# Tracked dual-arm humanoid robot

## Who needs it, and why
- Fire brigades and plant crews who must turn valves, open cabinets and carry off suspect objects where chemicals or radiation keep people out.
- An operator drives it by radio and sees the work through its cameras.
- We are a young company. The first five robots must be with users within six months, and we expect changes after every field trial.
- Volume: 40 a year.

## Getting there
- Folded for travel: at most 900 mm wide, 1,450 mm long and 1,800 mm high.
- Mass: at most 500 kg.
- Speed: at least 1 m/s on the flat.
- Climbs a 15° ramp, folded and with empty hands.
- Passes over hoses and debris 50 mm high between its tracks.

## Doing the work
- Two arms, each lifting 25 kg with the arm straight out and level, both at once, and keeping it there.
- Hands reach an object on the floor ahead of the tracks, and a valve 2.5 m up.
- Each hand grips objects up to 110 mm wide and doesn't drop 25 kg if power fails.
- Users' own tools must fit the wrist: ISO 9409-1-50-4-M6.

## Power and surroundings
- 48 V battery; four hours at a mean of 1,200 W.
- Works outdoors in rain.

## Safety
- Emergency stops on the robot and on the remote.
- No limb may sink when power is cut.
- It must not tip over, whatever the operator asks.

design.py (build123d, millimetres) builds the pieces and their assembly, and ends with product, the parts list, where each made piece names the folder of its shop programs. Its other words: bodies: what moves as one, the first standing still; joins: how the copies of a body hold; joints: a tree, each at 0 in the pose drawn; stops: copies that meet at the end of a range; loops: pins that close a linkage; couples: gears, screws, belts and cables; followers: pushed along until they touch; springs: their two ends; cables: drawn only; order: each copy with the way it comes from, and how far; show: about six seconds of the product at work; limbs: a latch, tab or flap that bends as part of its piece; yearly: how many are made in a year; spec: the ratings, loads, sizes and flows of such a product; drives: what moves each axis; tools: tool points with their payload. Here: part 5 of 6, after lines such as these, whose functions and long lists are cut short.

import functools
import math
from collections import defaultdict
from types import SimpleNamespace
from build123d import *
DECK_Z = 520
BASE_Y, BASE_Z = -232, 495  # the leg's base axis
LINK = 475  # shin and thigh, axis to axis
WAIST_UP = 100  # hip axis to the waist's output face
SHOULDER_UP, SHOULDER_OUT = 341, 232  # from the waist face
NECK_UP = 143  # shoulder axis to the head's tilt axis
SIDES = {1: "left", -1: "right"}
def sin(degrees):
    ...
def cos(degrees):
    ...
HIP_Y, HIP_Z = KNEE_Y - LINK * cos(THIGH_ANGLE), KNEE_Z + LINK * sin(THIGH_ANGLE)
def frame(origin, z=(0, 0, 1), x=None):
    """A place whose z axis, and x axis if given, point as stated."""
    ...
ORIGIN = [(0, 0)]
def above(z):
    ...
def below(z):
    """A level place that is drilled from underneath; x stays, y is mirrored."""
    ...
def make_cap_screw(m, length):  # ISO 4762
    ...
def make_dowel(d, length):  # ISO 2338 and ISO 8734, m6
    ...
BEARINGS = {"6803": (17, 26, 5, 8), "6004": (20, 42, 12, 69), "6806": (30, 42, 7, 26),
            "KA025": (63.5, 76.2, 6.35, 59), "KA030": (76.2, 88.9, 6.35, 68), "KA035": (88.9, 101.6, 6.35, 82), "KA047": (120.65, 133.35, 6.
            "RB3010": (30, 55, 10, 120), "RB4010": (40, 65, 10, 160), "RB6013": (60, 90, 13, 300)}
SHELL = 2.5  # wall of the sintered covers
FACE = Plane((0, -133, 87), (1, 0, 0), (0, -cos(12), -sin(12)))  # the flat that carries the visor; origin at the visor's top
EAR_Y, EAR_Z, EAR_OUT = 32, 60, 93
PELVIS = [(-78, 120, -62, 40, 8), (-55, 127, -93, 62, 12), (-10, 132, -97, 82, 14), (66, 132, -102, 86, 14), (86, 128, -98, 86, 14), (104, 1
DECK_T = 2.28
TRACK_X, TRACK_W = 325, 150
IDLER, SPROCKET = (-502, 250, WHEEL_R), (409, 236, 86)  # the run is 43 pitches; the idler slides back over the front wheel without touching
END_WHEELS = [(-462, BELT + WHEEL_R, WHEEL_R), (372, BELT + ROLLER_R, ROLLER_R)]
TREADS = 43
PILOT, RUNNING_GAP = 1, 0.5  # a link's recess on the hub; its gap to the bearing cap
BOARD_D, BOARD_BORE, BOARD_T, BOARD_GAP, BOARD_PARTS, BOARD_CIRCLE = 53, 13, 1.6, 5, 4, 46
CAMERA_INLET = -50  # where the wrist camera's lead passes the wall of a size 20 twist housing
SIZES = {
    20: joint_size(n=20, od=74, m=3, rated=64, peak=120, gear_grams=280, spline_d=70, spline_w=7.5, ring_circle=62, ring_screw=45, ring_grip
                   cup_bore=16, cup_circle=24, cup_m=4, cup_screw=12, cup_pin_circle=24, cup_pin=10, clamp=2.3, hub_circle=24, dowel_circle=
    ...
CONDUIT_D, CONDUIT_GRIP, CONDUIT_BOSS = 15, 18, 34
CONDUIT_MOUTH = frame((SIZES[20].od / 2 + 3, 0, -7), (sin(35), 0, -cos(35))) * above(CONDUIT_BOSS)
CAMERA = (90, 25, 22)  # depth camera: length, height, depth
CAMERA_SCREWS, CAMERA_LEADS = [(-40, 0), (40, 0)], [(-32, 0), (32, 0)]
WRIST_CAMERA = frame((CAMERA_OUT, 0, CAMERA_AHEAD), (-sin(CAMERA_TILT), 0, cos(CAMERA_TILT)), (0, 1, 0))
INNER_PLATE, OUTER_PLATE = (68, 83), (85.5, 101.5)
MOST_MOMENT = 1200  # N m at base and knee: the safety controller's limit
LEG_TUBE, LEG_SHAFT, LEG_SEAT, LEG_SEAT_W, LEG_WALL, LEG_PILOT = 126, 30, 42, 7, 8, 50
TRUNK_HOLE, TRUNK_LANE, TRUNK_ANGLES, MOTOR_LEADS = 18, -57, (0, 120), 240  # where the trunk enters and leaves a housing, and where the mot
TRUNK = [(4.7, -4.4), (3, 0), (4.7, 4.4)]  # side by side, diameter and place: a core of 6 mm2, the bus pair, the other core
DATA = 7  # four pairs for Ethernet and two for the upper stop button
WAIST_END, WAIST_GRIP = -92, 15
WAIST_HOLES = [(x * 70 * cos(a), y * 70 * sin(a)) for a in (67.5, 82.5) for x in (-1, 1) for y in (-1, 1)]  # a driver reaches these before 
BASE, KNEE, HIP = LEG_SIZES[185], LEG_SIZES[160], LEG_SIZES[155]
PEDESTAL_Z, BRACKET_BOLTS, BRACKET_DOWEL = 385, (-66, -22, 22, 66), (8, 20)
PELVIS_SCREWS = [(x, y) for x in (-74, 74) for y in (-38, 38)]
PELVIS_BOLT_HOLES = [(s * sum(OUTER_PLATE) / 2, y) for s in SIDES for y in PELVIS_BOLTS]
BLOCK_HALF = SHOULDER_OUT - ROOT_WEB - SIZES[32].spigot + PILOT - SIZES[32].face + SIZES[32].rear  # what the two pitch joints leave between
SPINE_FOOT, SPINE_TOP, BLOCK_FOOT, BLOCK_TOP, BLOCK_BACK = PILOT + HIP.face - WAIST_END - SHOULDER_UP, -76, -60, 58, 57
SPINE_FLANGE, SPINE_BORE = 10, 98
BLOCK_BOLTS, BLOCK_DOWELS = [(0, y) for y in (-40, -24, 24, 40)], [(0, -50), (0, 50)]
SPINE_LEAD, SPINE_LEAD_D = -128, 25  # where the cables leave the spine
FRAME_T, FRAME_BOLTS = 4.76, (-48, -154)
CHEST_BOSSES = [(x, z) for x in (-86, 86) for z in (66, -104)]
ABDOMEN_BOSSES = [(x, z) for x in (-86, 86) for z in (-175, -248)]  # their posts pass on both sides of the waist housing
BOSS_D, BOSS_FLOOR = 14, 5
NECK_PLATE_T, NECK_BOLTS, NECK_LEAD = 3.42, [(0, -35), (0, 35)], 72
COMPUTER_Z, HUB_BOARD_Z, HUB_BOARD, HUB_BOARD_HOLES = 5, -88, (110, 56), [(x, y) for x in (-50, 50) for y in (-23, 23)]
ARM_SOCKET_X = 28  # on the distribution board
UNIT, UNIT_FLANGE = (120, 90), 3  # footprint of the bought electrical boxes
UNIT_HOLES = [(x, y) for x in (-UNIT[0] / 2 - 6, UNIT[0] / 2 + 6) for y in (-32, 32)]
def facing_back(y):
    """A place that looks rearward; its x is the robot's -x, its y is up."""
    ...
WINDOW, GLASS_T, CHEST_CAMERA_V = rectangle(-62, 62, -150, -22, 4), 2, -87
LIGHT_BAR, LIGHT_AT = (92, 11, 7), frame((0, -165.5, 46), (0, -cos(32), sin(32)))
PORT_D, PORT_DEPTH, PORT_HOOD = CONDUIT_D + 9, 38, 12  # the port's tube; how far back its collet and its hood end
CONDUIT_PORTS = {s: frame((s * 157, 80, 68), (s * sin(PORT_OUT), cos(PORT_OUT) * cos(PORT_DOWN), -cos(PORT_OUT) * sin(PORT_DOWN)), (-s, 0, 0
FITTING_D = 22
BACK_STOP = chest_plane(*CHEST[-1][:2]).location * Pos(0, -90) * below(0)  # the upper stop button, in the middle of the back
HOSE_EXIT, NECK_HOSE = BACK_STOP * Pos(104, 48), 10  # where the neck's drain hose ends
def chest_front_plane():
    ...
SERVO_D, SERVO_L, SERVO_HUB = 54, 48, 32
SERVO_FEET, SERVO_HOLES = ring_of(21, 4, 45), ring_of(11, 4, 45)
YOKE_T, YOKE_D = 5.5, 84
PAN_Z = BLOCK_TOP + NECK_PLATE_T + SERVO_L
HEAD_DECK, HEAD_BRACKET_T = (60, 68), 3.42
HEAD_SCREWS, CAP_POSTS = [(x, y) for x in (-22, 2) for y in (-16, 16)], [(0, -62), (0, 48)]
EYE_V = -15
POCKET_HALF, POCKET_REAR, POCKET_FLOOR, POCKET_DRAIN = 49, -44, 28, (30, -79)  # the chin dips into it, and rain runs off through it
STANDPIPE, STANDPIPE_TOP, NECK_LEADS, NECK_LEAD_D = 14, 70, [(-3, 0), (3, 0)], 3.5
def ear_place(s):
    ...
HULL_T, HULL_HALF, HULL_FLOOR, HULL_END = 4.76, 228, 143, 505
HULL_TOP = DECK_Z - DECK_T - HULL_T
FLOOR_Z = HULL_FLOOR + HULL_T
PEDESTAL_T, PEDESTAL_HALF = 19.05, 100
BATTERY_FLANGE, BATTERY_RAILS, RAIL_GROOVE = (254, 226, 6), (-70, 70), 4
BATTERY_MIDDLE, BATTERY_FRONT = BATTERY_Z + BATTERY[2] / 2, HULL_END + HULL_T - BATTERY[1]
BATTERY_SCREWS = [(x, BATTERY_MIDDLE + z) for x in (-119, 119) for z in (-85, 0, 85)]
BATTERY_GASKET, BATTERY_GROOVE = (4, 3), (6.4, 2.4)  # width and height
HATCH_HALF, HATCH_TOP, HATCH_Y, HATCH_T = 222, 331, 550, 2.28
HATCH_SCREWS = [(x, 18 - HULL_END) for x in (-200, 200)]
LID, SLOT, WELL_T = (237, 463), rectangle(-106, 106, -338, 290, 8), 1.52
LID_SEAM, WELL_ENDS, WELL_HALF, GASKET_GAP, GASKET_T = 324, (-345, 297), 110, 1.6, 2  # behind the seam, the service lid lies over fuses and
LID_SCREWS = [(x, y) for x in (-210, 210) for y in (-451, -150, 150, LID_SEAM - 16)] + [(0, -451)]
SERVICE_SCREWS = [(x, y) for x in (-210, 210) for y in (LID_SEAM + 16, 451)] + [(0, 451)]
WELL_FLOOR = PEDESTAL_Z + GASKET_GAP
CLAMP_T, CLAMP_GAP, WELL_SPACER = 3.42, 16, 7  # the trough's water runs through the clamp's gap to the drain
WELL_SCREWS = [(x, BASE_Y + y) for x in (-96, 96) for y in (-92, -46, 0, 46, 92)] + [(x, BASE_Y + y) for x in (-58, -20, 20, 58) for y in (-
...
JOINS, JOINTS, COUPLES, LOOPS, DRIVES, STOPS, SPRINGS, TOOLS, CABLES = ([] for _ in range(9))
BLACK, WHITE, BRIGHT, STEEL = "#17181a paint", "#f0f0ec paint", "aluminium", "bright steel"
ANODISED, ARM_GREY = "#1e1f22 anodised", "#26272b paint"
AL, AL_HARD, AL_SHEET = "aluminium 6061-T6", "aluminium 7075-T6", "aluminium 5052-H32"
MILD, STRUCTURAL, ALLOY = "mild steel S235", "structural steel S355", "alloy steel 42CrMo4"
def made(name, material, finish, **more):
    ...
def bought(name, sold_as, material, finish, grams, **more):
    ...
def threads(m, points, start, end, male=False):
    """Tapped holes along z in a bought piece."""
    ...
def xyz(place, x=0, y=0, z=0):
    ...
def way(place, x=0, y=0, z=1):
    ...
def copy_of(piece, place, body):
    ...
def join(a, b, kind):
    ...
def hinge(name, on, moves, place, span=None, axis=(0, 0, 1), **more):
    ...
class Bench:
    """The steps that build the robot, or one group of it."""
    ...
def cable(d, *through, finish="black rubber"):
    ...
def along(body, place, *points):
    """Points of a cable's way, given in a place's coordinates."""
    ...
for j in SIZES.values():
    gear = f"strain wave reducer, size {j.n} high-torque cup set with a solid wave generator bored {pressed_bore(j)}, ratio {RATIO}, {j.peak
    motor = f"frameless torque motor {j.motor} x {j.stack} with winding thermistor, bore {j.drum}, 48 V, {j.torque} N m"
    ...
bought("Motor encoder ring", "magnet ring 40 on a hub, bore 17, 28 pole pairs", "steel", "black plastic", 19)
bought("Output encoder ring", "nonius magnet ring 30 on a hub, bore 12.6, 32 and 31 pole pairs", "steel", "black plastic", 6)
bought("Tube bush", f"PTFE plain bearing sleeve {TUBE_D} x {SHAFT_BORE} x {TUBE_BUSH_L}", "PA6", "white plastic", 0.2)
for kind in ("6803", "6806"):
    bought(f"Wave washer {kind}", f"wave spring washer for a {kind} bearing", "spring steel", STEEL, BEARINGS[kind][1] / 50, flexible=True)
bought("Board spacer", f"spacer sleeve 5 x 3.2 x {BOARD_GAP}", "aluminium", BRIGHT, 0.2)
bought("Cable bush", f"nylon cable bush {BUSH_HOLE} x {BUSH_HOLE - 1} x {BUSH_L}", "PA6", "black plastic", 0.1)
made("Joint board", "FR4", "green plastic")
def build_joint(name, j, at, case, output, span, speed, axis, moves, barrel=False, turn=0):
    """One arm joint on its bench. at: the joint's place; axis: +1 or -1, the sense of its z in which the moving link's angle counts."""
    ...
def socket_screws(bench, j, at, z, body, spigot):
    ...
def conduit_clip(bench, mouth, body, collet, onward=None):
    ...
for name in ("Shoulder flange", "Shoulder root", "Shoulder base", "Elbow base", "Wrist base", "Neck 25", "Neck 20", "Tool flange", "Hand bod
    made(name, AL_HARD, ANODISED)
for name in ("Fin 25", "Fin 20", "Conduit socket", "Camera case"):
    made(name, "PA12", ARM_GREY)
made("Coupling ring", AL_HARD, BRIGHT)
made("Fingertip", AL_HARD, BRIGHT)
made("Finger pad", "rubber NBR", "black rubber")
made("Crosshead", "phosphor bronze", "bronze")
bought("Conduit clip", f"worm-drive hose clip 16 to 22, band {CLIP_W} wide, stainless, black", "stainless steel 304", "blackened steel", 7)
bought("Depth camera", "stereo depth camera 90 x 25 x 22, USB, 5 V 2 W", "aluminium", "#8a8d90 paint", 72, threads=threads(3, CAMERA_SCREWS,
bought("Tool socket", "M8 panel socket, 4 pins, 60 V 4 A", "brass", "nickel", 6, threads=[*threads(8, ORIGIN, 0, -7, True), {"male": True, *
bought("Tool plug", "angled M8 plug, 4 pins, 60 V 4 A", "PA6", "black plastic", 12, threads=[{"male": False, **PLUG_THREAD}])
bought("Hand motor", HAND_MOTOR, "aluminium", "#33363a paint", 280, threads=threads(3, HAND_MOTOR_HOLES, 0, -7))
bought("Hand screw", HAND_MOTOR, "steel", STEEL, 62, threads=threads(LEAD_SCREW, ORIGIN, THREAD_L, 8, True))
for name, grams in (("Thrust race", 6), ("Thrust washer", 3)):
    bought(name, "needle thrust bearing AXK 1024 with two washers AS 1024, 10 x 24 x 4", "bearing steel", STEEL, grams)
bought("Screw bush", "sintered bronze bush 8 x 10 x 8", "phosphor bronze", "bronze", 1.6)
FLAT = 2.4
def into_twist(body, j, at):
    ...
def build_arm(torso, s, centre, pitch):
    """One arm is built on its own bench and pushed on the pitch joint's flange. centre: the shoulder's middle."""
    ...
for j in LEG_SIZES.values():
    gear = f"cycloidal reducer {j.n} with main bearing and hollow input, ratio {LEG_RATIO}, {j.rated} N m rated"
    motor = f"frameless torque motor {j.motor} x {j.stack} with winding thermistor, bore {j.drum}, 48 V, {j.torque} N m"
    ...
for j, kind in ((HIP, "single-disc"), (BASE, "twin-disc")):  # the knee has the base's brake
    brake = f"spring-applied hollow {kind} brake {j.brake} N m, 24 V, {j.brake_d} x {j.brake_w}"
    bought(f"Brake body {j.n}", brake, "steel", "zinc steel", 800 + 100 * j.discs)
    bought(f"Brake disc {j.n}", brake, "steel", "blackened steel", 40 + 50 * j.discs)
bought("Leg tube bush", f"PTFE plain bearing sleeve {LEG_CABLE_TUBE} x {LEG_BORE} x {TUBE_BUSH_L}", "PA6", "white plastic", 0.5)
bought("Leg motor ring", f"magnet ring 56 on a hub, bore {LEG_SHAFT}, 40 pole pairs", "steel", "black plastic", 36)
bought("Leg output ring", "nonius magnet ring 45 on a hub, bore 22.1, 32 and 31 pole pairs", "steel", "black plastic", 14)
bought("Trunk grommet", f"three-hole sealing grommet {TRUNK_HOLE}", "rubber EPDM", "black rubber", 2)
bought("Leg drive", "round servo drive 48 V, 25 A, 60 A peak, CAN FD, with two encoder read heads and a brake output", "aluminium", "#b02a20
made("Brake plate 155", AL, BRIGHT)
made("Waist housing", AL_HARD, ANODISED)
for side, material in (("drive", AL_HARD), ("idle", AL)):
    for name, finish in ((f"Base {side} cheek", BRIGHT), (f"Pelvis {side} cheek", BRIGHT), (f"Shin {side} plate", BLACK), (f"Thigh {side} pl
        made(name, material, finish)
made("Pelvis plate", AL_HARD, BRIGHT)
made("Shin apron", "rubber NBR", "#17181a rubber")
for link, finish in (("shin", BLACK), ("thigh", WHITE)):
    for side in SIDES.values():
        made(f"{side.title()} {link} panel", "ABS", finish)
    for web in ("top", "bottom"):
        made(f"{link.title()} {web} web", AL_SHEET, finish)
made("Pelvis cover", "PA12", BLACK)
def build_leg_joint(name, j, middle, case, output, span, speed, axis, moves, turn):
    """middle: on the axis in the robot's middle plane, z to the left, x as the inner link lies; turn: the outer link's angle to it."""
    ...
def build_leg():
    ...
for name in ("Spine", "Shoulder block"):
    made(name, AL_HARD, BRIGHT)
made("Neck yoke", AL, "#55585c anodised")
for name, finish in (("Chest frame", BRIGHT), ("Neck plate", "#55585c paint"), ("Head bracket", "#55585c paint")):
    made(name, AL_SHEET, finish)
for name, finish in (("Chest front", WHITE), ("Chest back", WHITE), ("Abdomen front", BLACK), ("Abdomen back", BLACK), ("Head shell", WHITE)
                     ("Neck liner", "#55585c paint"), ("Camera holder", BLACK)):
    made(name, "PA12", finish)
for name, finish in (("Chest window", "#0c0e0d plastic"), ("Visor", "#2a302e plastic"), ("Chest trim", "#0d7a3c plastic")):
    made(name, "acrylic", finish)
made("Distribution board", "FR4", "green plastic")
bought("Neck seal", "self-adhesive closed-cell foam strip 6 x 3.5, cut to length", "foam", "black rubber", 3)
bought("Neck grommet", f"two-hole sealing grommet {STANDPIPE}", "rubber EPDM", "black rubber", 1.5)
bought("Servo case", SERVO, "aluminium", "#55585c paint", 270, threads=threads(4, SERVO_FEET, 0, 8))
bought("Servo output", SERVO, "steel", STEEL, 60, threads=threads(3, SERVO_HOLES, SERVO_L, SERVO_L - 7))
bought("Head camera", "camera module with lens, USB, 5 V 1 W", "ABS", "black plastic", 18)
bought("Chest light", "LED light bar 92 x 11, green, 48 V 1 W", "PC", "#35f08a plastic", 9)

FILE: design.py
bought("Vision computer", "fanless vision computer, 60 W over Ethernet, with four USB and three CAN FD ports", "aluminium", "#33363a paint", 900)


def servo(bench, name, at, case, output, span, come):
    bench.step(parts := [copy_of("Servo case", at, case), copy_of("Servo output", at, output)], come, 50)
    hinge(name, case, output, at * above(SERVO_L), span)
    DRIVES.append({"joint": name, "by": parts, "rated": 5, "peak": 11, "speed": 90, "brake": True})


def shell_pair(bench, name, at, points, shoulders):
    """A front and a back shell, screwed together through the chest frame."""
    front, back = Bench(f"{name} front"), Bench(f"{name} back")
    shell = front.put(f"{name} front", at, "torso")
    front.inserts(4, shoulders * facing_back(BLOCK_BACK), points, "torso", shell)
    if name == "Chest":
        face, deep = shoulders * chest_front_plane().location, CAMERA[2]
        front.put("Depth camera", lens := face * Pos(0, CHEST_CAMERA_V, 1 - deep), "torso", way(face), 30)
        front.screws("Cap", 3, 8, lens * below(-4), CAMERA_SCREWS, "torso")
        for piece, place in (("Chest window", face * above(-GLASS_T)), ("Chest trim", face), ("Chest light", shoulders * LIGHT_AT * above(1 - LIGHT_BAR[2]))):
            join(front.put(piece, place, "torso", way(place), 20), shell, "glue")
    bench.mount(front, [0, -1, 0], 250)
    shell = back.put(f"{name} back", at, "torso")
    if name == "Chest":
        back.fitting("Stop button", shoulders * BACK_STOP, SHELL, "torso")
        for port in CONDUIT_PORTS.values():
            conduit_clip(back, shoulders * port * below(-PORT_DEPTH), "torso", shell, [0, -80, -20])
    bench.mount(back, [0, 1, 0], 160)
    bench.screws("Cap", 4, 16, shoulders * facing_back(BLOCK_BACK + FRAME_T + BOSS_FLOOR), points, "torso")


def build_head(bench, shoulders):
    at, head, neck = shoulders * above(NECK_UP), Bench("head"), Bench("neck")
    plate = neck.put("Neck plate", shoulders * above(BLOCK_TOP), "torso")
    servo(neck, "head pan", shoulders * above(BLOCK_TOP + NECK_PLATE_T), "torso", "neck", [-90, 90], [0, 0, 1])
    neck.screws("Sunk", 4, 10, shoulders * below(BLOCK_TOP), SERVO_FEET, "torso")
    join(liner := neck.put("Neck liner", shoulders, "torso", [0, 0, 1], 80), plate, "glue")
    join(neck.put("Neck seal", shoulders, "torso", [0, 0, 1], 20), liner, "glue")
    join(neck.put("Neck grommet", shoulders * Pos(0, NECK_LEAD, STANDPIPE_TOP), "torso", [0, 0, 1], 10), liner, "press")
    bench.mount(neck, [0, 0, 1], 60)
    bench.screws("Cap", 4, 10, shoulders * above(BLOCK_TOP + NECK_PLATE_T), NECK_BOLTS, "torso")
    bench.put("Neck yoke", shoulders * above(PAN_Z), "neck", [0, 0, 1], 20)
    bench.screws("Cap", 3, 8, shoulders * above(PAN_Z + YOKE_T - 3.2), SERVO_HOLES, "neck")
    servo(bench, "head tilt", tilt := at * frame((-SERVO_L / 2, 0, 0), (1, 0, 0)), "neck", "head", [-35, 35], [0, 0, 1])
    bench.screws("Cap", 4, 12, tilt * below(-7), SERVO_FEET, "neck")
    shell, cap = head.put("Head shell", at, "head"), Bench("head cap")
    head.inserts(4, at * below(HEAD_DECK[0]), HEAD_SCREWS, "head", shell)
    face = at * FACE.location
    join(head.put("Head camera", face * Pos(0, EYE_V, -GLASS_T - SHELL), "head", way(face, z=-1), 8), shell, "glue")
    join(head.put("Visor", face * above(-GLASS_T), "head", way(face), 20), shell, "glue")
    for s in SIDES:
        join(head.put("Ear cap", ear := at * ear_place(s) * above(EAR_OUT - 5), "head", way(ear), 20), shell, "glue")
    posts = [(x, -y) for x, y in CAP_POSTS]
    cap.inserts(4, at * below(HEAD_DECK[1]), posts, "head", cap.put("Head cap", at, "head"))
    head.mount(cap, [0, 0, 1], 90)
    head.screws("Cap", 4, 14, at * below(HEAD_DECK[0]), posts, "head")
    head.put("Head bracket", at, "head", [0, 0, -1], 100)
    head.screws("Cap", 4, 10, at * below(HEAD_DECK[0] - HEAD_BRACKET_T), HEAD_SCREWS, "head")
    bench.mount(head, [0, 0, 1], 120)
    bench.screws("Cap", 3, 8, tilt * above(SERVO_L + HEAD_BRACKET_T), SERVO_HOLES, "head")


def build_torso(bench):
    j, waist = SIZES[32], Pos(0, HIP_Y, HIP_Z + WAIST_UP)
    shoulders, face, seat = waist * above(SHOULDER_UP), waist * above(PILOT), Bench("waist")
    middle = face * below(OUTER_PLATE[0])
    seat.put("Pelvis plate", face, "pelvis")
    seat.mount(build_leg_joint("waist", HIP, middle, "torso", "pelvis", [-90, 90], 45, -1, "torso", 0)[0], [0, 0, 1], 20)
    seat.screws("Cap", 8, 16, face * below(-4.8), HIP.hub_holes, "pelvis")
    bench.mount(seat, [0, 0, 1], 30)
    bench.screws("Cap", 10, 20, face * above(-10.2), PELVIS_BOLT_HOLES, "pelvis")
    bench.put("Pelvis cover", Pos(0, HIP_Y, HIP_Z), "pelvis", [0, -1, 0], 220)
    bench.screws("Sunk", 4, 12, Pos(0, HIP_Y, HIP_Z + PELVIS[-1][0]), PELVIS_SCREWS, "pelvis")
    pitch, girdle, spine = {}, Bench("shoulder girdle"), Bench("spine")
    block = girdle.put("Shoulder block", shoulders, "torso")
    for s, side in SIDES.items():
        pitch[s] = shoulders * frame((s * BLOCK_HALF, 0, 0), (s, 0, 0), (0, -1, 0)) * above(-j.rear)
        girdle.mount(build_joint(f"{side} shoulder pitch", j, pitch[s], "torso", f"{side} shoulder", [-170, 170], 60, -s, f"{side} shoulder")[0], [s, 0, 0], 30)
        socket_screws(girdle, j, pitch[s], j.rear + j.spigot / 2, "torso", block)
    bell = spine.put("Spine", shoulders, "torso")
    for p in BLOCK_DOWELS:
        spine.dowel(6, 12, shoulders * Pos(*p, BLOCK_FOOT - 6), "torso", bell)
    girdle.mount(spine, [0, 0, -1], 20)
    girdle.screws("Cap", 8, 30, shoulders * below(SPINE_TOP), BLOCK_BOLTS, "torso")
    bench.mount(girdle, [0, 0, 1], 40)
    bench.screws("Cap", 8, SPINE_FLANGE + WAIST_GRIP, shoulders * above(SPINE_FOOT + SPINE_FLANGE), WAIST_HOLES, "torso")
    back = shoulders * facing_back(BLOCK_BACK + FRAME_T)
    bench.put("Chest frame", back * above(-FRAME_T), "torso", way(back), 20)
    bench.screws("Button", 6, 12, back, [(0, z) for z in FRAME_BOLTS], "torso")
    bench.several("Board spacer", back * Pos(0, HUB_BOARD_Z), HUB_BOARD_HOLES, "torso", 20)
    bench.put("Distribution board", back * Pos(0, HUB_BOARD_Z, BOARD_GAP), "torso", way(back), 20)
    bench.screws("Cap", 3, 10, back * Pos(0, HUB_BOARD_Z, BOARD_GAP + BOARD_T), HUB_BOARD_HOLES, "torso")
    bench.put("Vision computer", back * Pos(0, COMPUTER_Z), "torso", way(back), 20)
    bench.screws("Cap", 4, 8, back * Pos(0, COMPUTER_Z, UNIT_FLANGE), UNIT_HOLES, "torso")
    build_head(bench, shoulders)
    arms = {s: build_arm(bench, s, shoulders * Pos(s * SHOULDER_OUT, 0, 0), pitch[s]) for s in SIDES}
    shell_pair(bench, "Abdomen", waist, ABDOMEN_BOSSES, shoulders)
    shell_pair(bench, "Chest", shoulders, CHEST_BOSSES, shoulders)
    return shoulders, middle * above(HIP.zero), pitch, arms


# ---------------------------------------------------------------- chassis
for name in ("Hull tub", "Front bulkhead", "Rear bulkhead", "Pedestal", "Battery rail", "Deck frame", "Track cover", "Track boss"):
    made(name, MILD, "#101112 paint")
for name in ("Track frame", "Swing arm", "Arm boss"):
    made(name, STRUCTURAL, "#101112 paint")
for name, finish in (("Deck shell", WHITE), ("Deck nose", WHITE), ("Deck tail", WHITE), ("Deck lid", WHITE), ("Service lid", WHITE), ("Leg well", BLACK), ("Well end", BLACK)):
    made(name, AL_SHEET, finish)
for name in ("Well gasket", "Battery gasket"):
    made(name, "rubber NBR", "black rubber")
made("Well clamp", AL_SHEET, BLACK)
bought("Well spacer", f"spacer ring {WELL_SPACER} x 4.3 x {GASKET_GAP}, stainless", "stainless steel 304", "stainless steel", 0.3)
bought("Hose tail", "hose tail M12 for a 12 mm hose", "brass", "nickel", 24, threads=threads(12, ORIGIN, 0, DRAIN_THREAD, True))
for name in ("Front hatch", "Rear hatch", "Hatch cheek"):
    made(name, MILD, WHITE)  # they take the knocks
for name in ("Road wheel", "Track roller", "Spring seat"):
    made(name, AL, ANODISED)
made("Sprocket", AL_HARD, ANODISED)
for name in ("Axle", "Arm axle", "Axle sleeve", "Bearing spacer", "Slide bush", "Track post", "Jack block", "Pivot pin"):
    made(name, "steel C45", "blackened steel")
made("Pivot bush", "phosphor bronze", "bronze")
made("Wheel spring", "spring steel", "blackened steel")
bought("End washer", "washer ISO 7093 10", "steel", "zinc steel", 12)
bought("Blanking plug", f"rubber blanking plug {ACCESS_D}", "rubber NBR", "black rubber", 3)
bought("Grommet", f"rubber grommet {LEAD_WAY_D}", "rubber NBR", "black rubber", 3)
bought("Shaft washer", "shaft end washer 45 x 11 x 4", "steel", "zinc steel", 47)
bought("Track belt", f"rubber track {TRACK_W} x 60 x {TREADS} with steel cords", "rubber", "#1a1a1a rubber", 11500)
GEARMOTOR = "right-angle geared servo motor 48 V 1.5 kW with parking brake and encoder, 30 to 1, 130 N m"
bought("Track gearmotor", GEARMOTOR, "aluminium", "#33363a paint", 12500, threads=threads(10, GEARBOX_HOLES, 0, -20))
bought("Track shaft", GEARMOTOR, "steel", STEEL, 1700, threads=threads(10, ORIGIN, SHAFT_END - 0.5, SHAFT_END - 26))
bought("Battery", "LiFePO4 pack 48 V 100 Ah in a flameproof case, with protection board, thermistors and 150 A fuse", "steel", "#2f5d8a paint", 52000)
for name, sold_as, grams in (("Power unit", "power unit 48 V 150 A: two contactors, precharge, branch fuses, fused charging relay, brake release feed and braking shunt", 1400),
                             ("Converter", "DC converter 48 V to 24 V, 600 W", 600), ("Motion controller", "motion controller with four CAN FD ports and inertial unit, 24 V 25 W", 700),
                             ("Track drive", "servo drive 48 V 40 A, 100 A peak, with brake output", 750), ("Safety controller", f"two-channel safety controller with load-moment monitor and two-axis tilt sensor, set to {MOST_MOMENT} N m, 24 V 5 W", 400),
                             ("Radio router", "safety radio receiver and network switch with a 90 W powered port, 24 V", 350)):
    bought(name, sold_as, "aluminium", "#8a8d90 paint", grams)
LAMP_UNIT = "LED work lamp 82 x 46 with eight lenses, 24 V 12 W"

bought("Head lamp", LAMP_UNIT, "aluminium", BLACK, 280, threads=threads(3, LAMP_SCREWS, -DECK_T, -DECK_T - 6))
bought("Lamp lens", LAMP_UNIT, "PC", "#e8ecee plastic", 10)
bought("Range sensor", "solid-state lidar 76 x 26, 24 V 3 W", "aluminium", "#55524e paint", 110, threads=threads(3, RANGER_SCREWS, -DECK_T, -DECK_T - 6))
bought("Sonar", "ultrasonic obstacle sensor, 24 V 0.3 W", "ABS", "black plastic", 16)
bought("Light strip", "LED light bar 220 x 11, green, 24 V 2 W", "PC", "#35f0b0 plastic", 45)
bought("Hull camera", "stereo depth camera 115 x 26 x 22, USB, 5 V 3 W", "aluminium", "#b4b6b4 paint", 110, threads=threads(3, CAMERA_SCREWS, 0, 7))
PANEL_THREAD = {"d": FITTING_D, "pitch": 1}
for name, sold_as, finish in (("Stop button", "emergency stop 22 mm with guard collar, two break contacts, 24 V 6 A", "#c8201a plastic"), ("Release switch", "key switch 22 mm, spring return, 24 V 6 A", "black plastic"),
                              ("Antenna", "panel antenna 2.4 and 5 GHz", "black plastic"), ("Drain fitting", "bulkhead hose tail M22 x 1 for a 12 mm hose", "black plastic"),
                              ("Isolator", "battery isolator switch 48 V 150 A", "#c8201a plastic"), ("Charging socket", "capped charging socket 58 V 30 A", "black plastic")):
    bought(name, sold_as, "PA6", finish, 8 if name == "Drain fitting" else 70, threads=[{"male": True, **PANEL_THREAD, "from": [0, 0, 0], "to": [0, 0, -14]}])
bought("Panel nut", "lock nut M22 x 1", "brass", "nickel", 9, threads=[{"male": False, **PANEL_THREAD, "from": [0, 0, 0], "to": [0, 0, 5]}])
bought("Remote", "safety radio remote control with two sticks and an emergency stop", "ABS", "#dedcda plastic", 650, prop=True)


def wheel_group(name, piece, shaft, at, body):
    """A wheel with its bearings on its axle."""
    bench, width = Bench(name), BEARINGS["6004"][2]
    drum = bench.put(piece, at, name)
    join(bench.bearing("6004", at * above(-WHEEL_HUB / 2), body, name, way(at, z=-1), 50)[1], drum, "press")
    bench.put("Bearing spacer", at, body, way(at), 60)
    join(bench.bearing("6004", at * above(WHEEL_HUB / 2 - width), body, name, way(at), 50)[1], drum, "press")
    bench.put(shaft, at, body, way(at, z=-1), 130)
    bench.put("Axle sleeve", at, body, way(at), 55)
    hinge(name, body, name, at, axis=(0, 0, way(at)[0]))
    return bench, drum


def build_track(bench, s):
    side, unit, out, inward = SIDES[s], Bench(f"{SIDES[s]} track"), [s, 0, 0], [-s, 0, 0]
    flat = lambda x: frame((s * x - TRACK_PLATE_T * (s < 0), 0, 0), (1, 0, 0), (0, 1, 0))
    behind = lambda y, z: side_place(s, TRACK_INNER - TRACK_PLATE_T, y, z) * below(0)
    middle = lambda y, z: side_place(s, TRACK_X, y, z)
    drums = []

    def end_screw(y, z, body):
        unit.put("End washer", side_place(s, TRACK_OUTER, y, z), body, out, 10)
        unit.screws("Button", 10, 20, side_place(s, TRACK_OUTER + 2.5, y, z), ORIGIN, body)

    def jack(face, sign):
        block = frame((s * face, *JACK_BLOCK), (s * sign, 0, 0), (0, 1, 0))
        return block, block * frame((IDLER[0] + COLLAR_D / 2 + JACK_L - JACK_BLOCK[0], 0, 7), (1, 0, 0))

    unit.put("Track frame", flat(TRACK_INNER - TRACK_PLATE_T), "frame")
    for k, (y, z) in enumerate(ROLLERS, 1):
        arm, swing = f"{side} swing arm {k}", Bench(f"{side} swing arm {k}")
        seat = frame((s * (ARM_X + ARM_T / 2), y + SPRING_AT[0], SEAT_Z), (0, 0, 1), (0, -s, 0))
        unit.put("Spring seat", seat, "frame", inward, 20)
        unit.screws("Cap", 6, 16, [side_place(s, TRACK_INNER, y + SPRING_AT[0] + dy, SEAT_Z + dz) for dy, dz in SEAT_SCREWS], ORIGIN, "frame")
        spring = unit.put("Wheel spring", seat * above(-SPRING_L), "frame", [0, 0, -1], 20)
        lever = swing.put("Swing arm", frame((s * ARM_X - ARM_T * (s < 0), y, z), (1, 0, 0), (0, 1, 0)), arm)
        pivot = side_place(s, ARM_X, y + ARM_PIVOT[0], z + ARM_PIVOT[1])
        join(boss := swing.put("Arm boss", pivot, arm, inward, 30), lever, "weld")  # MIG fillet
        join(swing.put("Pivot bush", pivot, arm, out, 50), boss, "press")
        unit.mount(swing, [0, 0, -1], 100)
        unit.put("Pivot pin", pivot, "frame", inward, 55)
        unit.screws("Cap", 12, 30, side_place(s, TRACK_INNER, y + ARM_PIVOT[0], z + ARM_PIVOT[1]), ORIGIN, "frame")
        group, drum = wheel_group(f"{side} roller {k}", "Track roller", "Arm axle", middle(y, z), arm)
        unit.mount(group, out, 40)
        unit.put("End washer", inner := side_place(s, ARM_X, y, z) * below(0), arm, inward, 10)
        unit.screws("Cap", 10, 20, inner * above(2.5), ORIGIN, arm)
        end_screw(y, z, arm)
        hinge(arm, "frame", arm, pivot, [0, ARM_LIFT], (0, 0, s))
        STOPS.extend({"joint": arm, "at": end, "between": [f"Arm axle-{len(PLACES['Arm axle'])}", f"Track frame-{len(PLACES['Track frame'])}"]} for end in (0, ARM_LIFT))
        SPRINGS.append({"copy": spring, "from": [arm, xyz(seat, z=-SPRING_L)], "to": ["frame", xyz(seat)]})
        drums.append((f"{side} roller {k}", drum))
    fixed = [("front wheel", "Road wheel", END_WHEELS[0][:2]), ("rear wheel", "Track roller", END_WHEELS[1][:2]), ("idler", "Road wheel", IDLER[:2]), ("carrier", "Track roller", CARRIER)]
    block, screw = jack(TRACK_INNER, 1)
    unit.put("Jack block", block, "frame", out, 20)
    unit.screws("Cap", 6, 16, [behind(*p) for p in JACK_SCREWS], ORIGIN, "frame")
    for name, piece, (y, z) in fixed:
        group, drum = wheel_group(f"{side} {name}", piece, "Axle", middle(y, z), "frame")
        unit.mount(group, out, 30)
        if name == "idler":
            unit.put("Slide bush", slide := behind(y, z) * above(-TRACK_PLATE_T), "frame", inward, 20)
            unit.screws("Cap", 10, 25, slide * above(SLIDE_L + SLIDE_FLANGE), ORIGIN, "frame")
        else:
            unit.screws("Cap", 10, 20, behind(y, z), ORIGIN, "frame")
        drums.append((f"{side} {name}", drum))
    end_screw(*CARRIER, "frame")
    unit.screws("Set", 8, JACK_L, screw, ORIGIN, "frame")
    motor = side_place(s, HULL_HALF - HULL_T, *SPROCKET[:2])
    turning = f"{side} track"
    bench.step(gearmotor := [copy_of("Track gearmotor", motor, "frame"), copy_of("Track shaft", motor * Rot(0, 0, s * SPROCKET_PHASE), turning)], path=[[-s * 160, 0, 0], [0, -170, 0], [0, 0, 400]])
    bench.screws("Cap", 10, 20, motor * above(HULL_T), GEARBOX_HOLES, "frame")
    for y, z in POSTS:
        unit.put("Track post", middle(y, z), "frame", out, 150)
        unit.screws("Cap", 10, 20, behind(y, z), ORIGIN, "frame")
    bench.mount(unit, out, 150)
    bench.screws("Cap", 10, 25, side_place(s, TRACK_INNER), [(y, s * z) for y, z in MOUNTS], "frame")
    # Without the sprocket the belt has 100 mm of slack and is lifted over the wheels. The sprocket then slides in between its lugs, and the jack screws tension it.
    belt = bench.put("Track belt", Pos(s * TRACK_X, 0, 0), "frame", in_place="wound")
    hub = middle(*SPROCKET[:2]) * Rot(0, 0, s * SPROCKET_PHASE)
    sprocket = bench.put("Sprocket", hub, turning, out, 100)
    bench.put("Shaft washer", hub * above(SPROCKET_W / 2), turning, out, 20)
    bench.screws("Cap", 10, 25, hub * above(SPROCKET_W / 2 + 4), ORIGIN, turning)
    cover, (block, screw) = Bench(f"{side} track cover"), jack(TRACK_OUTER, -1)
    outside = lambda points: [side_place(s, TRACK_OUTER + TRACK_PLATE_T, *p) for p in points]
    cover.put("Track cover", flat(TRACK_OUTER), "frame")
    cover.put("Jack block", block, "frame", inward, 20)
    cover.screws("Cap", 6, 16, outside(JACK_SCREWS), ORIGIN, "frame")
    cover.screws("Set", 8, JACK_L, screw, ORIGIN, "frame")
    bench.mount(cover, out, 40)
    bench.screws("Button", 10, 20, outside([*POSTS, IDLER[:2], *[w[:2] for w in END_WHEELS]]), ORIGIN, "frame")
    hinge(turning, "frame", turning, hub, axis=(0, 0, s))
    DRIVES.append({"joint": turning, "by": gearmotor, "rated": 130, "peak": 350, "speed": 660, "brake": True})
    COUPLES.extend({"follows": name, "drive": turning, "between": [drum, sprocket], "belt": belt} for name, drum in drums)


def sprocket_phase():
    """One of the sprocket's gaps faces the middle one of the lugs on it."""
    y, z, radius = SPROCKET
    on_it = [p.position for p in belt_places() if abs(math.hypot(p.position.Y - y, p.position.Z - z) - radius) < 0.01]
    return math.degrees(math.atan2(on_it[len(on_it) // 2].Z - z, on_it[len(on_it) // 2].Y - y))


SPROCKET_PHASE = sprocket_phase()


def build_deck():
    bench = Bench("deck")
    shell = bench.put("Deck shell", Location(), "frame")
    ends = {end: bench.put(piece, Location(), "frame", [0, end, 0], 120) for end, piece in ((-1, "Deck nose"), (1, "Deck tail"))}
    for sheet in ends.values():
        join(sheet, shell, "weld")  # TIG, ground flush
    bench.step([copy_of("Head lamp", LAMP_AT, "frame"), copy_of("Lamp lens", LAMP_AT, "frame")], way(LAMP_AT, z=-1), 20)
    bench.screws("Button", 3, 8, LAMP_AT, LAMP_SCREWS, "frame")
    for at in RANGERS_AT:
        bench.put("Range sensor", at, "frame", way(at, z=-1), 20)
        bench.screws("Button", 3, 8, at, RANGER_SCREWS, "frame")
    for piece, places, sheet in (*(("Sonar", END_SONARS_AT[end], ends[end]) for end in ends), ("Sonar", SIDE_SONARS_AT, shell), ("Light strip", STRIPS_AT, shell)):
        for at in places:
            join(bench.put(piece, at, "frame", way(at, z=-1), 15), sheet, "glue")
    for piece, at in REAR_FITTINGS.items():
        bench.fitting(piece, at, DECK_T)
    return bench


def build_robot():
    bench, hull, lid, pack = Bench(), Bench("hull"), Bench("lid"), Bench("battery")
    tub, plates, across = hull.put("Hull tub", Location(), "frame"), {}, lambda x: frame((x, 0, 0), (1, 0, 0), (0, 1, 0))
    front, rear = frame((0, -HULL_END - HULL_T, 0), (0, -1, 0)), facing_back(HULL_END + HULL_T)
    for x in BATTERY_RAILS:
        join(hull.put("Battery rail", across(x - HULL_T / 2), "frame", [0, 0, 1], 400), tub, "weld")
    for piece, place, come, travel in (("Pedestal", above(PEDESTAL_Z - PEDESTAL_T), [1, 0, 0], 480), ("Front bulkhead", front * above(-HULL_T), [0, -1, 0], 200),
                                       ("Rear bulkhead", rear * above(-HULL_T), [0, 1, 0], 200), ("Deck frame", above(HULL_TOP), [0, 0, 1], 200)):
        join(plates.setdefault(piece, hull.put(piece, place, "frame", come, travel)), tub, "weld")  # MIG fillets, all round
    for at in (side_place(s, HULL_HALF, *p) for s in SIDES for p in MOUNTS):
        join(hull.put("Track boss", at, "frame", way(at), 20), tub, "weld")
    bench.mount(hull)
    for piece, at, points in (("Pedestal", above(PEDESTAL_Z), [TRUNK_WAY]), ("Front bulkhead", front, [*LEAD_WAYS, HULL_CAMERA_AT]), ("Rear bulkhead", rear, LEAD_WAYS)):
        for grommet in bench.several("Grommet", at, points, "frame"):
            join(grommet, plates[piece], "press")
    for x, y in BRACKET_DOWELS:
        bench.dowel(*BRACKET_DOWEL, Pos(x, BASE_Y + y, PEDESTAL_Z - BRACKET_DOWEL[1] / 2), "frame", plates["Pedestal"])
    bench.put("Hose tail", Pos(*DRAIN_AT, PEDESTAL_Z - PEDESTAL_T), "frame", [0, 0, -1], 20)
    bench.fitting("Drain fitting", side_place(1, HULL_HALF, *OUTLET_AT), HULL_T)
    for s in SIDES:
        build_track(bench, s)
    units = [(piece, Location((x, y, FLOOR_Z), (0, 0, turn)), [[0, 0, 100], [-x, 60 - y, 0], [0, 0, 350]]) for piece, places in FLOOR_UNITS.items() for x, y, turn in places]
    for piece, at, path in units + [(piece, wall_unit(s), [[-s * 140, 0, 0], [0, -250, 0], [0, 0, 250]]) for piece, s in WALL_UNITS.items()]:
        bench.put(piece, at, "frame", path=path)
        bench.screws("Cap", 4, 8, at * above(UNIT_FLANGE), UNIT_HOLES, "frame", path=path)
    bench.mount(build_deck(), [0, 0, 1], 200)
    bench.screws("Button", 4, 8, above(DECK_Z), DECK_SCREWS, "frame")
    sheet = lid.put("Deck lid", above(DECK_Z - DECK_T), "frame")
    join(well := lid.put("Leg well", Location(), "frame", [0, 0, -1], 20), sheet, "weld")  # seam welds
    for y, sign in ((WELL_ENDS[0] + 2 + WELL_T, -1), (WELL_ENDS[1] - 2, 1)):
        join(lid.put("Well end", frame((0, y, 0), (0, -1, 0)), "frame", [0, sign, 0], 20), well, "weld")
    join(lid.put("Well gasket", above(WELL_FLOOR - GASKET_T), "frame", [0, 0, -1], 20), well, "glue")
    bench.several("Well spacer", above(PEDESTAL_Z), WELL_SCREWS, "frame")
    bench.mount(lid, [0, 0, 1], 200)
    bench.put("Well clamp", clamp := above(WELL_FLOOR + WELL_T), "frame", [0, 0, 1], 200)
    bench.screws("Sunk", 4, 16, clamp * above(CLAMP_T), WELL_SCREWS, "frame")
    PIECES["Sunk screw M4x16"]["finish"] = "stainless steel"  # they stand in the rain
    bench.screws("Button", 4, 8, above(DECK_Z), LID_SCREWS, "frame")
    leg, *links = build_leg()
    bench.mount(leg, [0, 0, 1], 200)  # its cheeks are bedded in flange sealant
    under = Pos(0, BASE_Y, 0) * below(PEDESTAL_Z - PEDESTAL_T)
    for length, bolts in ((35, BRACKET_BOLTS[::3]), (30, BRACKET_BOLTS[1:3])):
        bench.screws("Cap", 10, length, under, [p for p in BRACKET_HOLES if p[1] in bolts], "frame", path=[[0, 0, -270]])
    for plug in bench.several("Blanking plug", Pos(0, BASE_Y) * below(HULL_FLOOR), BRACKET_HOLES, "frame"):
        join(plug, tub, "press")
    service = bench.put("Service lid", above(DECK_Z - DECK_T), "frame", [0, 0, 1], 30)  # the trunk is plugged into the power unit first
    bench.screws("Button", 4, 8, above(DECK_Z), SERVICE_SCREWS, "frame")
    battery = pack.put("Battery", rear, "frame")
    join(pack.put("Battery gasket", rear * above(BATTERY_GROOVE[1] - BATTERY_GASKET[1]), "frame", [0, -1, 0], 680), battery, "glue")
    bench.mount(pack, [0, 1, 0], 760)
    bench.screws("Cap", 6, 12, rear * above(BATTERY_FLANGE[2]), BATTERY_SCREWS, "frame")
    for name, at in (("Front hatch", Location()), ("Rear hatch", Rot(0, 0, 180))):
        hatch = Bench(name.lower())
        tray = hatch.put(name, at, "frame")
        for s in SIDES:
            join(hatch.put("Hatch cheek", at * across(s * HATCH_HALF - HATCH_T * (s > 0)), "frame", way(at, s, 0, 0), 20), tray, "weld")  # seam welds, ground flush
        if name == "Front hatch":
            lens = frame((HULL_CAMERA_AT[0], HULL_CAMERA[2] - CAMERA_PROUD - HATCH_Y, HULL_CAMERA_AT[1]), (0, -1, 0))
            join(hatch.put("Camera holder", lens, "frame", [0, 1, 0], 60), tray, "glue")
            hatch.put("Hull camera", lens, "frame", [0, -1, 0], 40)
            hatch.screws("Cap", 3, 8, lens * below(-4), CAMERA_SCREWS, "frame")
        bench.mount(hatch, way(at, 0, -1, 0), 100)
    bench.screws("Button", 5, 8, below(HULL_FLOOR - HATCH_T), [(x, s * y) for x, y in HATCH_SCREWS for s in SIDES], "frame")
    upper = build_torso(bench)
    join(bench.put("Remote", Location((-150, 393, DECK_Z), (0, 0, 180)), "frame", [0, 0, 1], 80), service, "rests")
    return bench.steps, links, upper


ORDER, LEG_PLACES, TORSO_PLACES = build_robot()
# Supply and signals
# 48 V, 150 A: battery (own fuse and protection board) - isolator - power unit. The charging socket goes to the power unit's 30 A fuse and a relay that closes only when a charger answers.
#   Branches behind the power unit's contactors: two track drives (100 A peak each), and the trunk (6 mm2, 60 A fuse) through the drives of leg and waist to the distribution board.
#   That board fuses each arm's chain of seven joint boards and the hand motor with 15 A, which three 6.5 A contacts a pole carry, and the head servos and chest light with 3 A.
#   The controller keeps each arm under 15 A by slowing it. The joint boards bear their motors' 7 to 11 A rated and 24 A peak, and cut back on the winding's thermistor.
#   Every drive makes its own 5 V and 3.3 V for logic and encoders, and pulses its 24 V brake from the 48 V.
# 24 V, 25 A: converter, ahead of the contactors. It feeds motion controller, safety controller, router, lamp, lidars, sonars and the deck's light bars.
# 54 V, 1.6 A: the router's powered Ethernet port feeds the vision computer through the data cable, which also carries its video down and the arms' commands up. It stays on in a stop.
# 5 V, 3 A: the vision computer's USB ports feed chest and head cameras and, through the outer conduits, the wrist cameras; the motion controller feeds the hull camera.
# Each motor, thermistor, brake and pair of encoder rings lies at its own drive, which switches the brake.
# CAN FD, each bus one line with a terminator at both ends: motion controller to the track drives; motion controller up the trunk to the waist;
#   and from the vision computer, over the distribution board, one to each hand motor and one to the head's tilt servo.
# Stops: the button on the tail, the button on the back (two pairs in the data cable) and the remote's (over the safety radio) go to the safety controller,
#   which has the drives ramp down and, half a second later, opens both contactors; all brakes fall in.
# Load moment: the safety controller works out the moments at the leg's base and knee from the joints' angles and the motors' currents. At MOST_MOMENT it stops every move that would raise them.
#   For lower limits on slopes and while driving it has its own tilt sensor, and the tracks' speed from their drives through the motion controller.
# Freeing a limb after a stop: while the release switch is held, the power unit feeds the bus with 24 V, limited to 3 A. The drives wake with their bridges locked,
#   and the one whose joint is picked on the remote lifts its brake, with its motor shorted as a damper.
# The trunk's cores end in screw terminals, and the data cable is plugged after it is threaded.
TRACK_FEED, TRACK_MOTOR_LEAD, CHARGING_LEAD = 11, 14, 9  # 2 x 6 mm2; 3 x 6 mm2 with the wires of brake and encoder; 2 x 4 mm2


def lead(d, *points, body="frame", place=Location()):
    cable(d, along(body, place, *points))


def behind_face(at, depth):
    """From the back of a unit in the deck."""
    return along("frame", at, (0, 0, 1 - depth, (0, 0, -1)), (0, 0, -depth - 10))


def hull_cables():
    motion, converter, router, drive = (FLOOR_Z + UNIT_HEIGHTS[name] for name in FLOOR_UNITS)
    power, safety = (s * (HULL_HALF - HULL_T - UNIT_HEIGHTS[name]) for name, s in WALL_UNITS.items())
    rear, front, pack, near, far = HULL_END, -HULL_END, BATTERY_FRONT, WALL_UNIT_AT[0] - UNIT[0] / 2, WALL_UNIT_AT[0] + UNIT[0] / 2
    lead(9, (-60, pack, 300, (0, -1, 0)), (-84, pack - 34, 302), (-118, pack - 8, 306), (-120, 0, 318), (-118, 300, 335), (-124, 440, 390), (-135, rear - 12, 423), (-135, rear + 4, 425), (-135, 530, 424), (-135, 552, 420))
    lead(9, (-125, 552, 420), (-125, 530, 424), (-125, rear + 4, 425), (-126, rear - 8, 426), (-142, 474, 432), (-170, far, 432, (0, -1, 0)))
    lead(9, (-60, pack, 255, (0, -1, 0)), (-88, pack - 40, 258), (-130, pack - 10, 275), (-134, 0, 312), (-148, 240, 345), (-160, near, 368, (0, 1, 0)))
    lead(CHARGING_LEAD, (133, 552, 420), (133, rear, 423), (112, 465, 415), (0, 435, 405), (power, 420, 425, (-1, 0, 0)))
    lead(4, (-3, 552, 420), (-3, rear, 427), (25, 455, 442), (safety, 415, 435, (1, 0, 0)))
    lead(3, (65, 552, 420), (45, 538, 422), (9, 526, 425), (4, rear, 425), (32, 465, 432), (safety, 425, 425, (1, 0, 0)))
    cable(3, behind_face(REAR_FITTINGS["Antenna"], 41), along("frame", Location(), (150, 528, 434), (128, 520, 430), (126, rear, 430), (138, 440, 385), (145, 250, 335), (140, 20, 260), (150, -50, router, (0, 0, -1))))
    lead(4, (safety, 370, 400, (-1, 0, 0)), (0, 370, 388), (power, 370, 400, (-1, 0, 0)))
    lead(6, (-205, near, 368, (0, -1, 0)), (-204, 200, 325), (-200, 20, 260), (-175, -50, converter, (0, 0, -1)))
    lead(12, (*DRAIN_AT, PEDESTAL_Z - PEDESTAL_T - DRAIN_TAIL, (0, 0, -1)), (50, -262, 314), (112, -345, 307), (HULL_HALF - HOSE_TAIL, *OUTLET_AT, (1, 0, 0)))  # the well's drain hose
    lead(5, (-150, -125, converter, (0, 0, 1)), (-145, -180, 222), (-125, -320, 232), (-45, -365, motion, (0, 0, -1)))
    lead(4, (45, -365, motion, (0, 0, 1)), (125, -320, 232), (150, -180, 218), (155, -125, router, (0, 0, -1)))
    lead(4, (185, -50, router, (0, 0, 1)), (200, 20, 260), (204, 200, 325), (205, near, 368, (0, 1, 0)))
    lead(4, (HULL_CAMERA_AT[0], -533, HULL_CAMERA_AT[1], (0, 1, 0)), (HULL_CAMERA_AT[0], front, HULL_CAMERA_AT[1]), (26, -450, 258), (20, -415, motion, (0, 0, -1)))
    lead(4, (0, -548, NOSE_Z), (0, front, 425), (0, -445, 355), (0, -415, motion, (0, 0, -1)))
    for s in SIDES:
        start = [(-183, near, 368, (0, -1, 0))] if s < 0 else [(power, 342, 380, (1, 0, 0)), (0, 335, 372), (130, 305, 366)]
        lead(TRACK_FEED, *start, (s * 176, 205, 322), (s * 140, 115, 268), (s * 130, 85, drive, (0, 0, -1)))
        lead(TRACK_MOTOR_LEAD, (s * 175, 90, drive, (0, 0, 1)), (s * 175, 108, 242), (s * 175, SPROCKET[0] - GEARBOX / 2 - 195, SPROCKET[1] + 24, (0, 1, 0)))
        lead(4, (s * 55, -400, motion, (0, 0, 1)), (s * 165, -340, 245), (s * 205, -130, 230), (s * 185, 25, drive, (0, 0, -1)))
        ranger, strip = RANGERS_AT[s < 0], STRIPS_AT[s < 0]
        sonars = sorted((at for at in (*END_SONARS_AT[-1], *SIDE_SONARS_AT, *END_SONARS_AT[1]) if at.position.X * s > 0), key=lambda at: at.position.Y)
        cable(4, behind_face(ranger, 35), along("frame", Location(), (s * 130, front, 425), (s * 105, -445, 355), (s * 40, -420, motion, (0, 0, -1))))
        chain = [behind_face(ranger * Pos(s * 25, 0), 35), behind_face(sonars[0], 18), behind_face(sonars[1], 18), behind_face(strip, 9), behind_face(sonars[2], 18), behind_face(sonars[3], 18)]
        for start, end in zip(chain, chain[1:]):
            cable(3, start, [point[:2] for point in end[::-1]])


def into(body, at, j, k, u):
    """From a leg drive out through one of its housing's two grommets, u beside its middle; in the longer joints the way leads past the brake."""
    lane, hole = (j.motor + j.brake_d) / 4, TRUNK_LANE - j.zero
    past_brake = [(lane - 5, j.board - 9), (lane - 1, j.board - 1), (lane - 2, hole - 12), (lane + 0.5, hole - 3)] if j.brake_end < hole else [(lane - 4, hole)]
    return along(body, at * Rot(0, 0, TRUNK_ANGLES[k]) * above(j.zero), *[(r, u, z) for r, z in ((39, j.board - 9), *past_brake, (LEG_TUBE / 2 - 4.5, hole), (LEG_TUBE / 2 + 4, hole))])


def slack_turn(body, at, radius, *stops):
    """A loose turn round a leg joint's housing, which winds up and opens as the joint moves; stops are (angle, place across the robot)."""
    return along(body, at, *[(radius * cos(a), radius * sin(a), z) for a, z in stops])

def trunk_cables():
    (base, shin, knee, thigh), (shoulders, waist, _, _), lane = LEG_PLACES, TORSO_PLACES, TRUNK_LANE
    (x, y), hip, top, apart = TRUNK_WAY, frame((0, HIP_Y, HIP_Z), (1, 0, 0), (0, 1, 0)), HIP.board - 11, 4.5  # in a bore, trunk and data cable lie this far to either side
    hull, chest = functools.partial(along, "frame", Location()), functools.partial(along, "torso", shoulders)
    down = lambda dx, u: hull((x + dx, y + u, PEDESTAL_Z + 10), (x + dx, y + u, PEDESTAL_Z - 4), (x + dx, y + u, PEDESTAL_Z - PEDESTAL_T))
    up_waist = lambda dx, u: (along("pelvis", hip, (u - 13, 74 - u / 2, 1.5 * dx), (u - 2, 86 - u / 3, dx), (u, 98, dx), (u, WAIST_UP + 20, dx))
                              + along("torso", waist, (dx, -u, HIP.board + 20), (dx, -u, top)))
    spine_way = lambda dx, dz: chest((dx, 12, SPINE_LEAD - 25 + dz), (dx, 34, SPINE_LEAD - 3 + dz), (dx, 50, SPINE_LEAD + dz), (dx, BLOCK_BACK + 8, SPINE_LEAD + dz))
    for d, u in TRUNK:
        to_power = hull((x - 22, y + u, 344), (-140 - u, -180, 340), (-165 - u, -60, 345), (-180 - u, 240, 392), (-185 - u, WALL_UNIT_AT[0] - UNIT[0] / 2, 405, (0, 1, 0)))
        to_motion = hull((x - apart, y - 12, 340), (-30, -320, 275), (-20, -365, FLOOR_Z + UNIT_HEIGHTS["Motion controller"], (0, 0, -1)))
        cable(d, into("frame", base, BASE, 0, u), down(-apart, u), to_power if u else to_motion)
        cable(d, into("frame", base, BASE, 1, u), along("shin", shin, (110, 40 + u, lane), (200, u - 10, lane), (300, 20 + u, lane), (385, u - 22, lane), (425 + u / 2, u - 60, lane), (458, u - 76, lane)),
              into("thigh", knee, KNEE, 1, -u)[::-1])
        cable(d, into("thigh", knee, KNEE, 0, u), along("thigh", thigh, (LINK / 2, 15 - u, lane)), into("thigh", thigh, HIP, 0, -u)[::-1])
        # At the hip, trunk and data cable lie in a bight under the pelvis plate, 170 mm long where the full lean takes 120.
        cable(d, into("thigh", thigh, HIP, 1, u), slack_turn("pelvis", hip, 74 - u, (114, -57), (135, -54), (156, -44), (162, -30), (148, -17), (124, -12)), up_waist(-apart, u),
              along("torso", waist, (-12, -u, top - 14), (-24, -u, top - 13), (-30, -u, top, (0, 0, 1))))
        cable(d, along("torso", waist, (u, -28, top, (0, 0, -1))), spine_way(u, -6.5), chest((u, 84, SPINE_LEAD + 6), (u, 80, HUB_BOARD_Z - 18)))
    cable(DATA, hull((130, -125, FLOOR_Z + UNIT_HEIGHTS["Radio router"], (0, 0, 1)), (112, -172, 270), (20, -198, 325), (x + 16, y, 343)), down(apart, 0)[::-1],
          slack_turn("frame", base, 72, (-5, -30), (-50, -26), (-95, -24), (-140, -24), (-185, -24)), along("shin", shin, (90, 50, -24), (200, 0, -24), (300, 30, -24), (390, -25, -24)),
          slack_turn("thigh", knee, 70, (90, -24), (135, -24), (180, -24), (225, -24), (270, -24), (310, -24)), along("thigh", thigh, (380, 10, -24), (240, 20, -10), (110, 30, 2)),
          slack_turn("thigh", hip, 72, (25, 5), (60, 6), (100, 7)), slack_turn("pelvis", hip, 70, (135, 8), (165, 7), (180, -2)), slack_turn("pelvis", hip, 79, (170, -6), (140, 0), (118, 5)), up_waist(apart, 0),
          spine_way(5, 2), chest((25, 80, SPINE_LEAD + 2), (62, 86, -112), (66, 90, -70), (45, 90, COMPUTER_Z - UNIT[1] / 2, (0, 0, 1))))


def torso_cables():
    shoulders, _, pitch, arms = TORSO_PLACES
    j, board, face = SIZES[32], BLOCK_BACK + FRAME_T + BOARD_GAP + BOARD_T + 6, shoulders * chest_front_plane().location
    here = functools.partial(along, "torso", shoulders)
    into_spine = lambda s, x, z: here((s * ARM_SOCKET_X, board - 4, HUB_BOARD_Z - 26), (s * (ARM_SOCKET_X - 5), board - 3, z + 3), (x + 4 * s, board - 5, z), (x, 58, z), (x, 38, z))
    case_top, case_low = COMPUTER_Z + UNIT[1] / 2, COMPUTER_Z - UNIT[1] / 2
    standpipe = lambda x: [(x, NECK_LEAD, STANDPIPE_TOP + dz) for dz in (-6, -1, 4)]
    cable(NECK_HOSE, here((*POCKET_DRAIN, POCKET_FLOOR - 14, (0, 0, -1)), (40, -79, -22), (82, -62, -58), (112, -20, -88), (113, 50, -106)), along("torso", shoulders * HOSE_EXIT, (0, 0, -30), (0, 0, 2, (0, 0, 1))))
    cable(5, here((30, board, HUB_BOARD_Z + 20), (30, 84, -52), (30, 84, case_low)))  # the three buses
    cable(3, along("torso", shoulders * BACK_STOP, (8, 0, -36, (1, 0, 0))), here((40, 100, -72), (63, 93, -70)))  # to the data cable's plug
    cable(3.5, here((-45, board, HUB_BOARD_Z + 20), (-82, 85, -40), (-80, 85, 38), (-66, 80, 53), (-20, 74, 53), (-5, NECK_LEAD, 56), *standpipe(-3), (-3, 58, 84), (-3, SERVO_D / 2, 80, (0, -1, 0))))
    # The tilt servo's lead stands in a bow behind the neck, long enough to keep a radius of four diameters at both ends of the pan.
    cable(3.5, here((-8, 25.8, 84, (0, 1, 0)), (-8, 52, 86), (-8, 68, 95)), along("neck", shoulders, (-8, 73, 108), (-8, 68, NECK_UP - 11), (-7, 52, NECK_UP - 2), (-5, SERVO_D / 2, NECK_UP, (0, -1, 0))))
    cable(3.5, here((3, NECK_LEAD, case_top), *standpipe(3), (5, 58, NECK_UP - 20)), along("head", shoulders * above(NECK_UP), (2, 38, 28), (0, 0, 44), (0, -60, 46), (0, -90, 60)),
          along("head", shoulders * above(NECK_UP) * FACE.location, (0, EYE_V, -GLASS_T - SHELL - 14)))
    cable(3.5, here((50, 84, case_low), (85, 82, -62), (108, 62, -76), (96, 0, -80), (40, -80, -70)), along("torso", face, (0, CHEST_CAMERA_V, -42), (0, CHEST_CAMERA_V, 1 - CAMERA[2])))
    cable(2.5, here((-52, board, HUB_BOARD_Z), (-90, 76, -82), (-110, 58, -78), (-100, 0, -78), (-50, -90, -40)), along("torso", shoulders * LIGHT_AT, (0, 0, -30), (0, 0, 1 - LIGHT_BAR[2])))
    for s, side in SIDES.items():
        cable(FLAT, into_spine(s, 2 * s - 5, SPINE_LEAD + 6), here((2 * s, 8, SPINE_LEAD + 20), (2 * s, 0, SPINE_TOP - 8), (2 * s, 0, -24), (10 * s, 0, -8)), into_twist("torso", j, pitch[s]))
        (twist, roll), port = arms[s], shoulders * CONDUIT_PORTS[s]
        forearm, barrel, socket = f"{side} forearm", f"{side} wrist barrel", twist * Rot(0, 0, 90 + 90 * s) * CONDUIT_MOUTH
        cable(3.5, here((s * UNIT[0] / 2, 84, 20), (s * 100, 82, 40), (s * 108, 56, 68), (s * 106, 32, 78), (s * 120, 24, 84)), along("torso", port, (1, 0, -PORT_DEPTH - 14), (0, 0, -PORT_DEPTH - 2)))
        # The conduit hangs behind the upper arm in a loop of 845 mm. A reach forward takes 600, straight overhead 690, and overhead with the arm twisted 820.
        cable(CONDUIT_D, along("torso", port, (0, 0, -PORT_DEPTH - 2, (0, 0, 1)), (0, 0, 20, (0, 0, 1))), along(f"{side} shoulder", shoulders, (s * 184, 160, 34), (s * 196, 234, -20)),
              along(f"{side} upper arm", shoulders, (s * 192, 286, -112), (s * 170, 292, -235), (s * 150, 230, -332), (s * 144, 110, -348), (s * 146, 8, -325)), along(forearm, socket, (0, 0, 4, (0, 0, -1)), (0, 0, -CONDUIT_GRIP, (0, 0, -1))))
        inlet = [(0, 43, CAMERA_INLET), (0, 37, CAMERA_INLET), (0, 30, CAMERA_INLET - 0.5), (-5, 24, CAMERA_INLET - 2.5), (-3, 9, CAMERA_INLET - 2.5)]  # from here on it lies in the loom
        cable(1.6, along(forearm, socket, (0, 0, -2.5 - CONDUIT_GRIP), (0, s * 12, -2.5 - CONDUIT_GRIP), (0, s * 20, -2.5 - CONDUIT_GRIP)), along(forearm, twist, (-s * 27, 31, -42), (-s * 9, 42, CAMERA_INLET), *inlet))
        cable(1.6, along(barrel, roll, *inlet[::-1], (9, 42, CAMERA_INLET + 2), (30, 33, -38), (46, 24, -14), (74, 28, 4)), along(barrel, roll * WRIST_CAMERA, (32, 0, -10), (32, 0, 0)))


hull_cables()
trunk_cables()
torso_cables()


def copies(name, piece):
    return [place * piece for place in PLACES[name]]


if __name__ == "__main__":
    assembly = Compound(children=[
        *copies("Hull tub", make_hull_tub()),  # Hull tub
        *copies("Battery rail", make_battery_rail()),  # Battery rail
        *copies("Pedestal", make_pedestal()),  # Pedestal
        *copies("Front bulkhead", make_front_bulkhead()),  # Front bulkhead
        *copies("Rear bulkhead", make_rear_bulkhead()),  # Rear bulkhead
        *copies("Deck frame", make_deck_frame()),  # Deck frame
        *copies("Track boss", make_track_boss()),  # Track boss
        *copies("Grommet", make_grommet()),  # Grommet
        *copies("Dowel 8x20", make_dowel(8, 20)),  # Dowel 8x20
        *copies("Hose tail", make_hose_tail()),  # Hose tail
        *copies("Drain fitting", make_drain_fitting()),  # Drain fitting
        *copies("Panel nut", make_panel_nut()),  # Panel nut
        *copies("Track frame", make_track_frame()),  # Track frame
        *copies("Spring seat", make_spring_seat()),  # Spring seat
        *copies("Cap screw M6x16", make_cap_screw(6, 16)),  # Cap screw M6x16
        *copies("Wheel spring", make_wheel_spring()),  # Wheel spring
        *copies("Swing arm", make_swing_arm()),  # Swing arm
        *copies("Arm boss", make_arm_boss()),  # Arm boss
        *copies("Pivot bush", make_pivot_bush()),  # Pivot bush
        *copies("Pivot pin", make_pivot_pin()),  # Pivot pin
